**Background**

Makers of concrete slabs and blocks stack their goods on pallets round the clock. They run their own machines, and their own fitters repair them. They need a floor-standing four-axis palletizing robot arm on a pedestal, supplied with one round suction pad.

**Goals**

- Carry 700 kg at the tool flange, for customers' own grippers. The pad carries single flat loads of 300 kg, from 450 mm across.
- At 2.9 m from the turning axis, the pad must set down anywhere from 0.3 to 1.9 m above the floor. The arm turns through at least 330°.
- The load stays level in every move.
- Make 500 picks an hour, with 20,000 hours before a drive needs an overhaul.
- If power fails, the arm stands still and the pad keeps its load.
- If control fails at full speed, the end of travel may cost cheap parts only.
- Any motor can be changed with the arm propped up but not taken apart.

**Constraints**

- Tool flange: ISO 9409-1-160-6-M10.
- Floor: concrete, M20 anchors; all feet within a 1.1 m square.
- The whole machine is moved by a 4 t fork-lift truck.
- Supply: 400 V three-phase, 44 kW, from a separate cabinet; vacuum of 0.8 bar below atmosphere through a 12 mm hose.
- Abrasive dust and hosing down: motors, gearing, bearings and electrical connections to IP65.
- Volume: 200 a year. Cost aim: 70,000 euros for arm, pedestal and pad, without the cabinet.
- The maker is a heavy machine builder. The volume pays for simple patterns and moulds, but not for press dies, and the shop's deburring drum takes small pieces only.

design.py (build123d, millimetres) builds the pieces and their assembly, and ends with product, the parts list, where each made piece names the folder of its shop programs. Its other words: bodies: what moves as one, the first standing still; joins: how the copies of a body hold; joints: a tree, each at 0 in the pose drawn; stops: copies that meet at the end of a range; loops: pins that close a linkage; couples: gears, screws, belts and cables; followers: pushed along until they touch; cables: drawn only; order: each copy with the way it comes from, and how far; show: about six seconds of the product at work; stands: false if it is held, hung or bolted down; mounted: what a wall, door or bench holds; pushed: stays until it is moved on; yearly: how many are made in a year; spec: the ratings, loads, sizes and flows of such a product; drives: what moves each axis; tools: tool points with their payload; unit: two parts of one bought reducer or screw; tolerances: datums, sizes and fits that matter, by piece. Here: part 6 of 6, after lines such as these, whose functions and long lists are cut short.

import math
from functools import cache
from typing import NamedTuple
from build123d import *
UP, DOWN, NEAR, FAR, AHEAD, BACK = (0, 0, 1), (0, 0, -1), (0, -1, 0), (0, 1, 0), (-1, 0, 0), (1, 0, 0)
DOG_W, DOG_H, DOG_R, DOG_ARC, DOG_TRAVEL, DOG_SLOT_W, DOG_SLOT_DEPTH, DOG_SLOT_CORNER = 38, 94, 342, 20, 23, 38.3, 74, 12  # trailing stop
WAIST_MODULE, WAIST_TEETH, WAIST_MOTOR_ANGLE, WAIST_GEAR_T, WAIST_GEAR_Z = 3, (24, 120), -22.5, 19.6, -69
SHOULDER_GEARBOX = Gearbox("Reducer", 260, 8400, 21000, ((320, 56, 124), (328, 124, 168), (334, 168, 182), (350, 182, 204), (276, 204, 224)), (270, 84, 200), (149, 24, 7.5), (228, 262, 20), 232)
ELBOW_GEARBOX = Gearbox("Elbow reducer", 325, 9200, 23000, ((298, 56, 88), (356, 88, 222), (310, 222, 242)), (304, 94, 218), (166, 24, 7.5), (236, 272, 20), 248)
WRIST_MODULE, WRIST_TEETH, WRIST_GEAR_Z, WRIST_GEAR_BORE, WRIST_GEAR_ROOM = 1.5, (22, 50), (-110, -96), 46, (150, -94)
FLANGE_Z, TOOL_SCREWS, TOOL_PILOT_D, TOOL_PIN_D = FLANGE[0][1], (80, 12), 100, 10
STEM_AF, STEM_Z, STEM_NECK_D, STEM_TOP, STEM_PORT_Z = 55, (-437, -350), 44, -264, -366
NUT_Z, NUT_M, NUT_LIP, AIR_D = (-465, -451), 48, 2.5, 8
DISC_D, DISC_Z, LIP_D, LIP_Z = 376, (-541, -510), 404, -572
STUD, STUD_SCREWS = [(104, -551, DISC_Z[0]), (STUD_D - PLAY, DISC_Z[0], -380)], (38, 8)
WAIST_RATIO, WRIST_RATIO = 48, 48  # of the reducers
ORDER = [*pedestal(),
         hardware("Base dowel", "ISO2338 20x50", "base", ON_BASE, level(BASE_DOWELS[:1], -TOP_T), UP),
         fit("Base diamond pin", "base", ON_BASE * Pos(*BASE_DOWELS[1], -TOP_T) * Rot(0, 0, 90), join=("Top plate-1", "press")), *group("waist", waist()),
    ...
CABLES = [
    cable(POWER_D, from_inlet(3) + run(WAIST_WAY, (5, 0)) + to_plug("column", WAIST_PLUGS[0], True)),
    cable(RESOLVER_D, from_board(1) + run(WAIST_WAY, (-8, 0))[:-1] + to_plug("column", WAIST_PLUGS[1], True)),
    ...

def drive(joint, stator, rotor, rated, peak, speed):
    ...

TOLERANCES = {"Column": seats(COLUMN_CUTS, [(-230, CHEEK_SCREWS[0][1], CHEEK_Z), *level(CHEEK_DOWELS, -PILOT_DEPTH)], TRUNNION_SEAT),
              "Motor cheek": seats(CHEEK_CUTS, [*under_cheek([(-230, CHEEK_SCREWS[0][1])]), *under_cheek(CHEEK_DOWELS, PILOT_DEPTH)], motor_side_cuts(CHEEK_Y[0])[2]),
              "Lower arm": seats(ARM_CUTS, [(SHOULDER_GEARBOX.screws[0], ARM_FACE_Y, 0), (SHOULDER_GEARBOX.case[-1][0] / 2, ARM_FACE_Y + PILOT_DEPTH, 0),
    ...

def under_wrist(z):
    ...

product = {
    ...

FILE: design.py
    "couples": [
        {"follows": "waist input", "drive": "waist", "ratio": WAIST_RATIO, "between": ["Waist reducer input-1", "Waist reducer carrier-1"], "unit": True},
        {"follows": "waist rotor", "drive": "waist input", "ratio": -WAIST_TEETH[1] / WAIST_TEETH[0], "between": ["Waist pinion-1", "Waist gear-1"]},
        {"follows": "shoulder rotor", "drive": "shoulder", "ratio": SHOULDER_GEARBOX.ratio, "between": ["Reducer input gear-1", "Reducer cycloid discs-1"], "unit": True},
        {"follows": "elbow rotor", "drive": "elbow", "ratio": -ELBOW_GEARBOX.ratio, "between": ["Elbow reducer input gear-1", "Elbow reducer carrier-1"], "unit": True},
        {"follows": "flange input", "drive": "flange", "ratio": -WRIST_RATIO, "between": ["Wrist reducer input-1", "Wrist reducer carrier-1"], "unit": True},
        {"follows": "flange rotor", "drive": "flange input", "ratio": -WRIST_TEETH[1] / WRIST_TEETH[0], "between": ["Wrist pinion-1", "Wrist gear-1"]},
    ],
    "followers": [{"joint": "stop dog", "between": ["Stop dog-1", "Column-1"], "pushed": True}],
    "stops": [{"joint": "stop dog", "at": side * DOG_TRAVEL, "between": ["Stop dog-1", f"Dog buffer-{k}"]} for k, side in ((1, -1), (2, 1))],
    # With 700 kg the shoulder holds up to 8,400 N m (20,600 without its balancer); its motor gives 9,300 at the joint in S1, its brake 31,000.
    # The elbow holds up to 13,900 N m; its motor gives 14,100 in S1 and is asked for 10,000 RMS, its brake 22,700.
    # That is 1.5 times its reducer's rating and 0.6 of its peak: by the 10/3 law, 13 million loaded strokes of 60 degrees, or 27,000 h at 500 picks an hour.
    "drives": [drive("waist", "Waist motor stator-1", "Waist motor rotor-1", 8500, 22050, 80), drive("shoulder", "Motor stator-1", "Motor rotor-1", SHOULDER_GEARBOX.rated, SHOULDER_GEARBOX.peak, 65),
               drive("elbow", "Elbow motor stator-1", "Elbow motor rotor-1", ELBOW_GEARBOX.rated, ELBOW_GEARBOX.peak, 73), drive("flange", "Wrist motor stator-1", "Wrist motor rotor-1", 490, 1225, 180)],
    # The payload is the flange's. The pad is good for 300 kg, a third of what it holds at 0.8 bar; heavier loads take a gripper of their own
    # Stopped from full speed and reach at 4 m/s2, 300 kg would pull sideways with 2,330 N; within the pad's limits they pull with 940 N on the ramp, and with 1,700 by the waist's brake alone. The cleats hold 3,500
    "tools": [{"on": "Tool flange-1", "at": under_wrist(FLANGE_Z), "payload_kg": 700}],
    # The cabinet's two-channel stop is of category 1: the drives slow the tool at 4 m/s2, or at 2.5 with a load on the pad, on their own braking energy if the mains fail; then they are cut, and the brakes drop.
    # Supply, all from that separate cabinet:
    #   400 V three-phase from each drive, through the power connector: 23 A rated for waist and shoulder, 35 A for the elbow, 74 A peak (4 x 6 mm2), 4.5 A and 14 A for the flange (4 x 1.5 mm2)
    #   24 V from the cabinet's brake outputs, on a pair in each power cable: up to 1.6 A for each main brake, 0.7 A for the flange's
    #   24 V 0.3 A, battery-backed, through the data socket to the resolver board, which makes 12 V and 3.3 V and answers over RS-485
    #   24 V 0.1 A from the cabinet's release output, through the data socket: the only supply of the valve's coil, on only at a place of set-down and cut by the stop circuit
    # Resolvers and thermistors of axes 1 to 4 reach J1 to J4 of the board; the vacuum switch, the valve's coil and the balancer's pressure switch J5; the data socket J6.
    # The board counts the motors' turns from the gauge pins' zero, and stores them when it senses its supply failing; the brakes hold them meanwhile.
    # Each power cable earths its motor and casting; wires of 10 mm2 earth the power panel, the base, the lower arm, and the cable bridge with the rocker.
    "cables": CABLES,
    "order": ORDER,
    "show": [{"move": {"shoulder": 22, "elbow": 8}, "seconds": 1},
             {"move": {"shoulder": -30, "elbow": 45}, "seconds": 1.3},
             {"move": {"waist": 100, "flange": -100, "shoulder": -20, "elbow": 68}, "seconds": 1.7},
             {"move": {"waist": 100, "flange": -190, "shoulder": 25, "elbow": 25}, "seconds": 1.2},
             {"move": {"waist": 0, "flange": 0, "shoulder": 0, "elbow": 0}, "seconds": 1.8}],
    "stands": False,
    "mounted": [f"Foot plate-{k}" for k in range(1, 5)],
    "tolerances": TOLERANCES,
    "spec": {"grams": 2850000 + 410000,
             "volts": 400, "watts": 44000,
             "ip": 65,  # motors, plugs, gear rooms, bearings and the connector box; the cable ways hold only sheathed cables, and drain downward
             "mates": [["Tool flange-1", "PCD 160"]],
             "loads": [{"in": "Balancer barrel-1", "bar": 170},  # warm, after a quick stroke to full lean
                       {"on": "Pad disc-1", "newtons": 2950, "way": list(DOWN), "at": under_wrist(DISC_Z[0])},  # 300 kg, and their pull when a full swing is stopped
                       {"on": "Pad disc-1", "newtons": 2330, "way": list(AHEAD), "at": under_wrist(LIP_Z - 250)}],
             "flows": [{"of": "air", "bar": 0.8, "in": under_wrist(STUD[0][1] + 5), "out": under_wrist(STEM_TOP + 30), "bore": AIR_D - 1}]},  # vacuum, from the pad to its hose
}
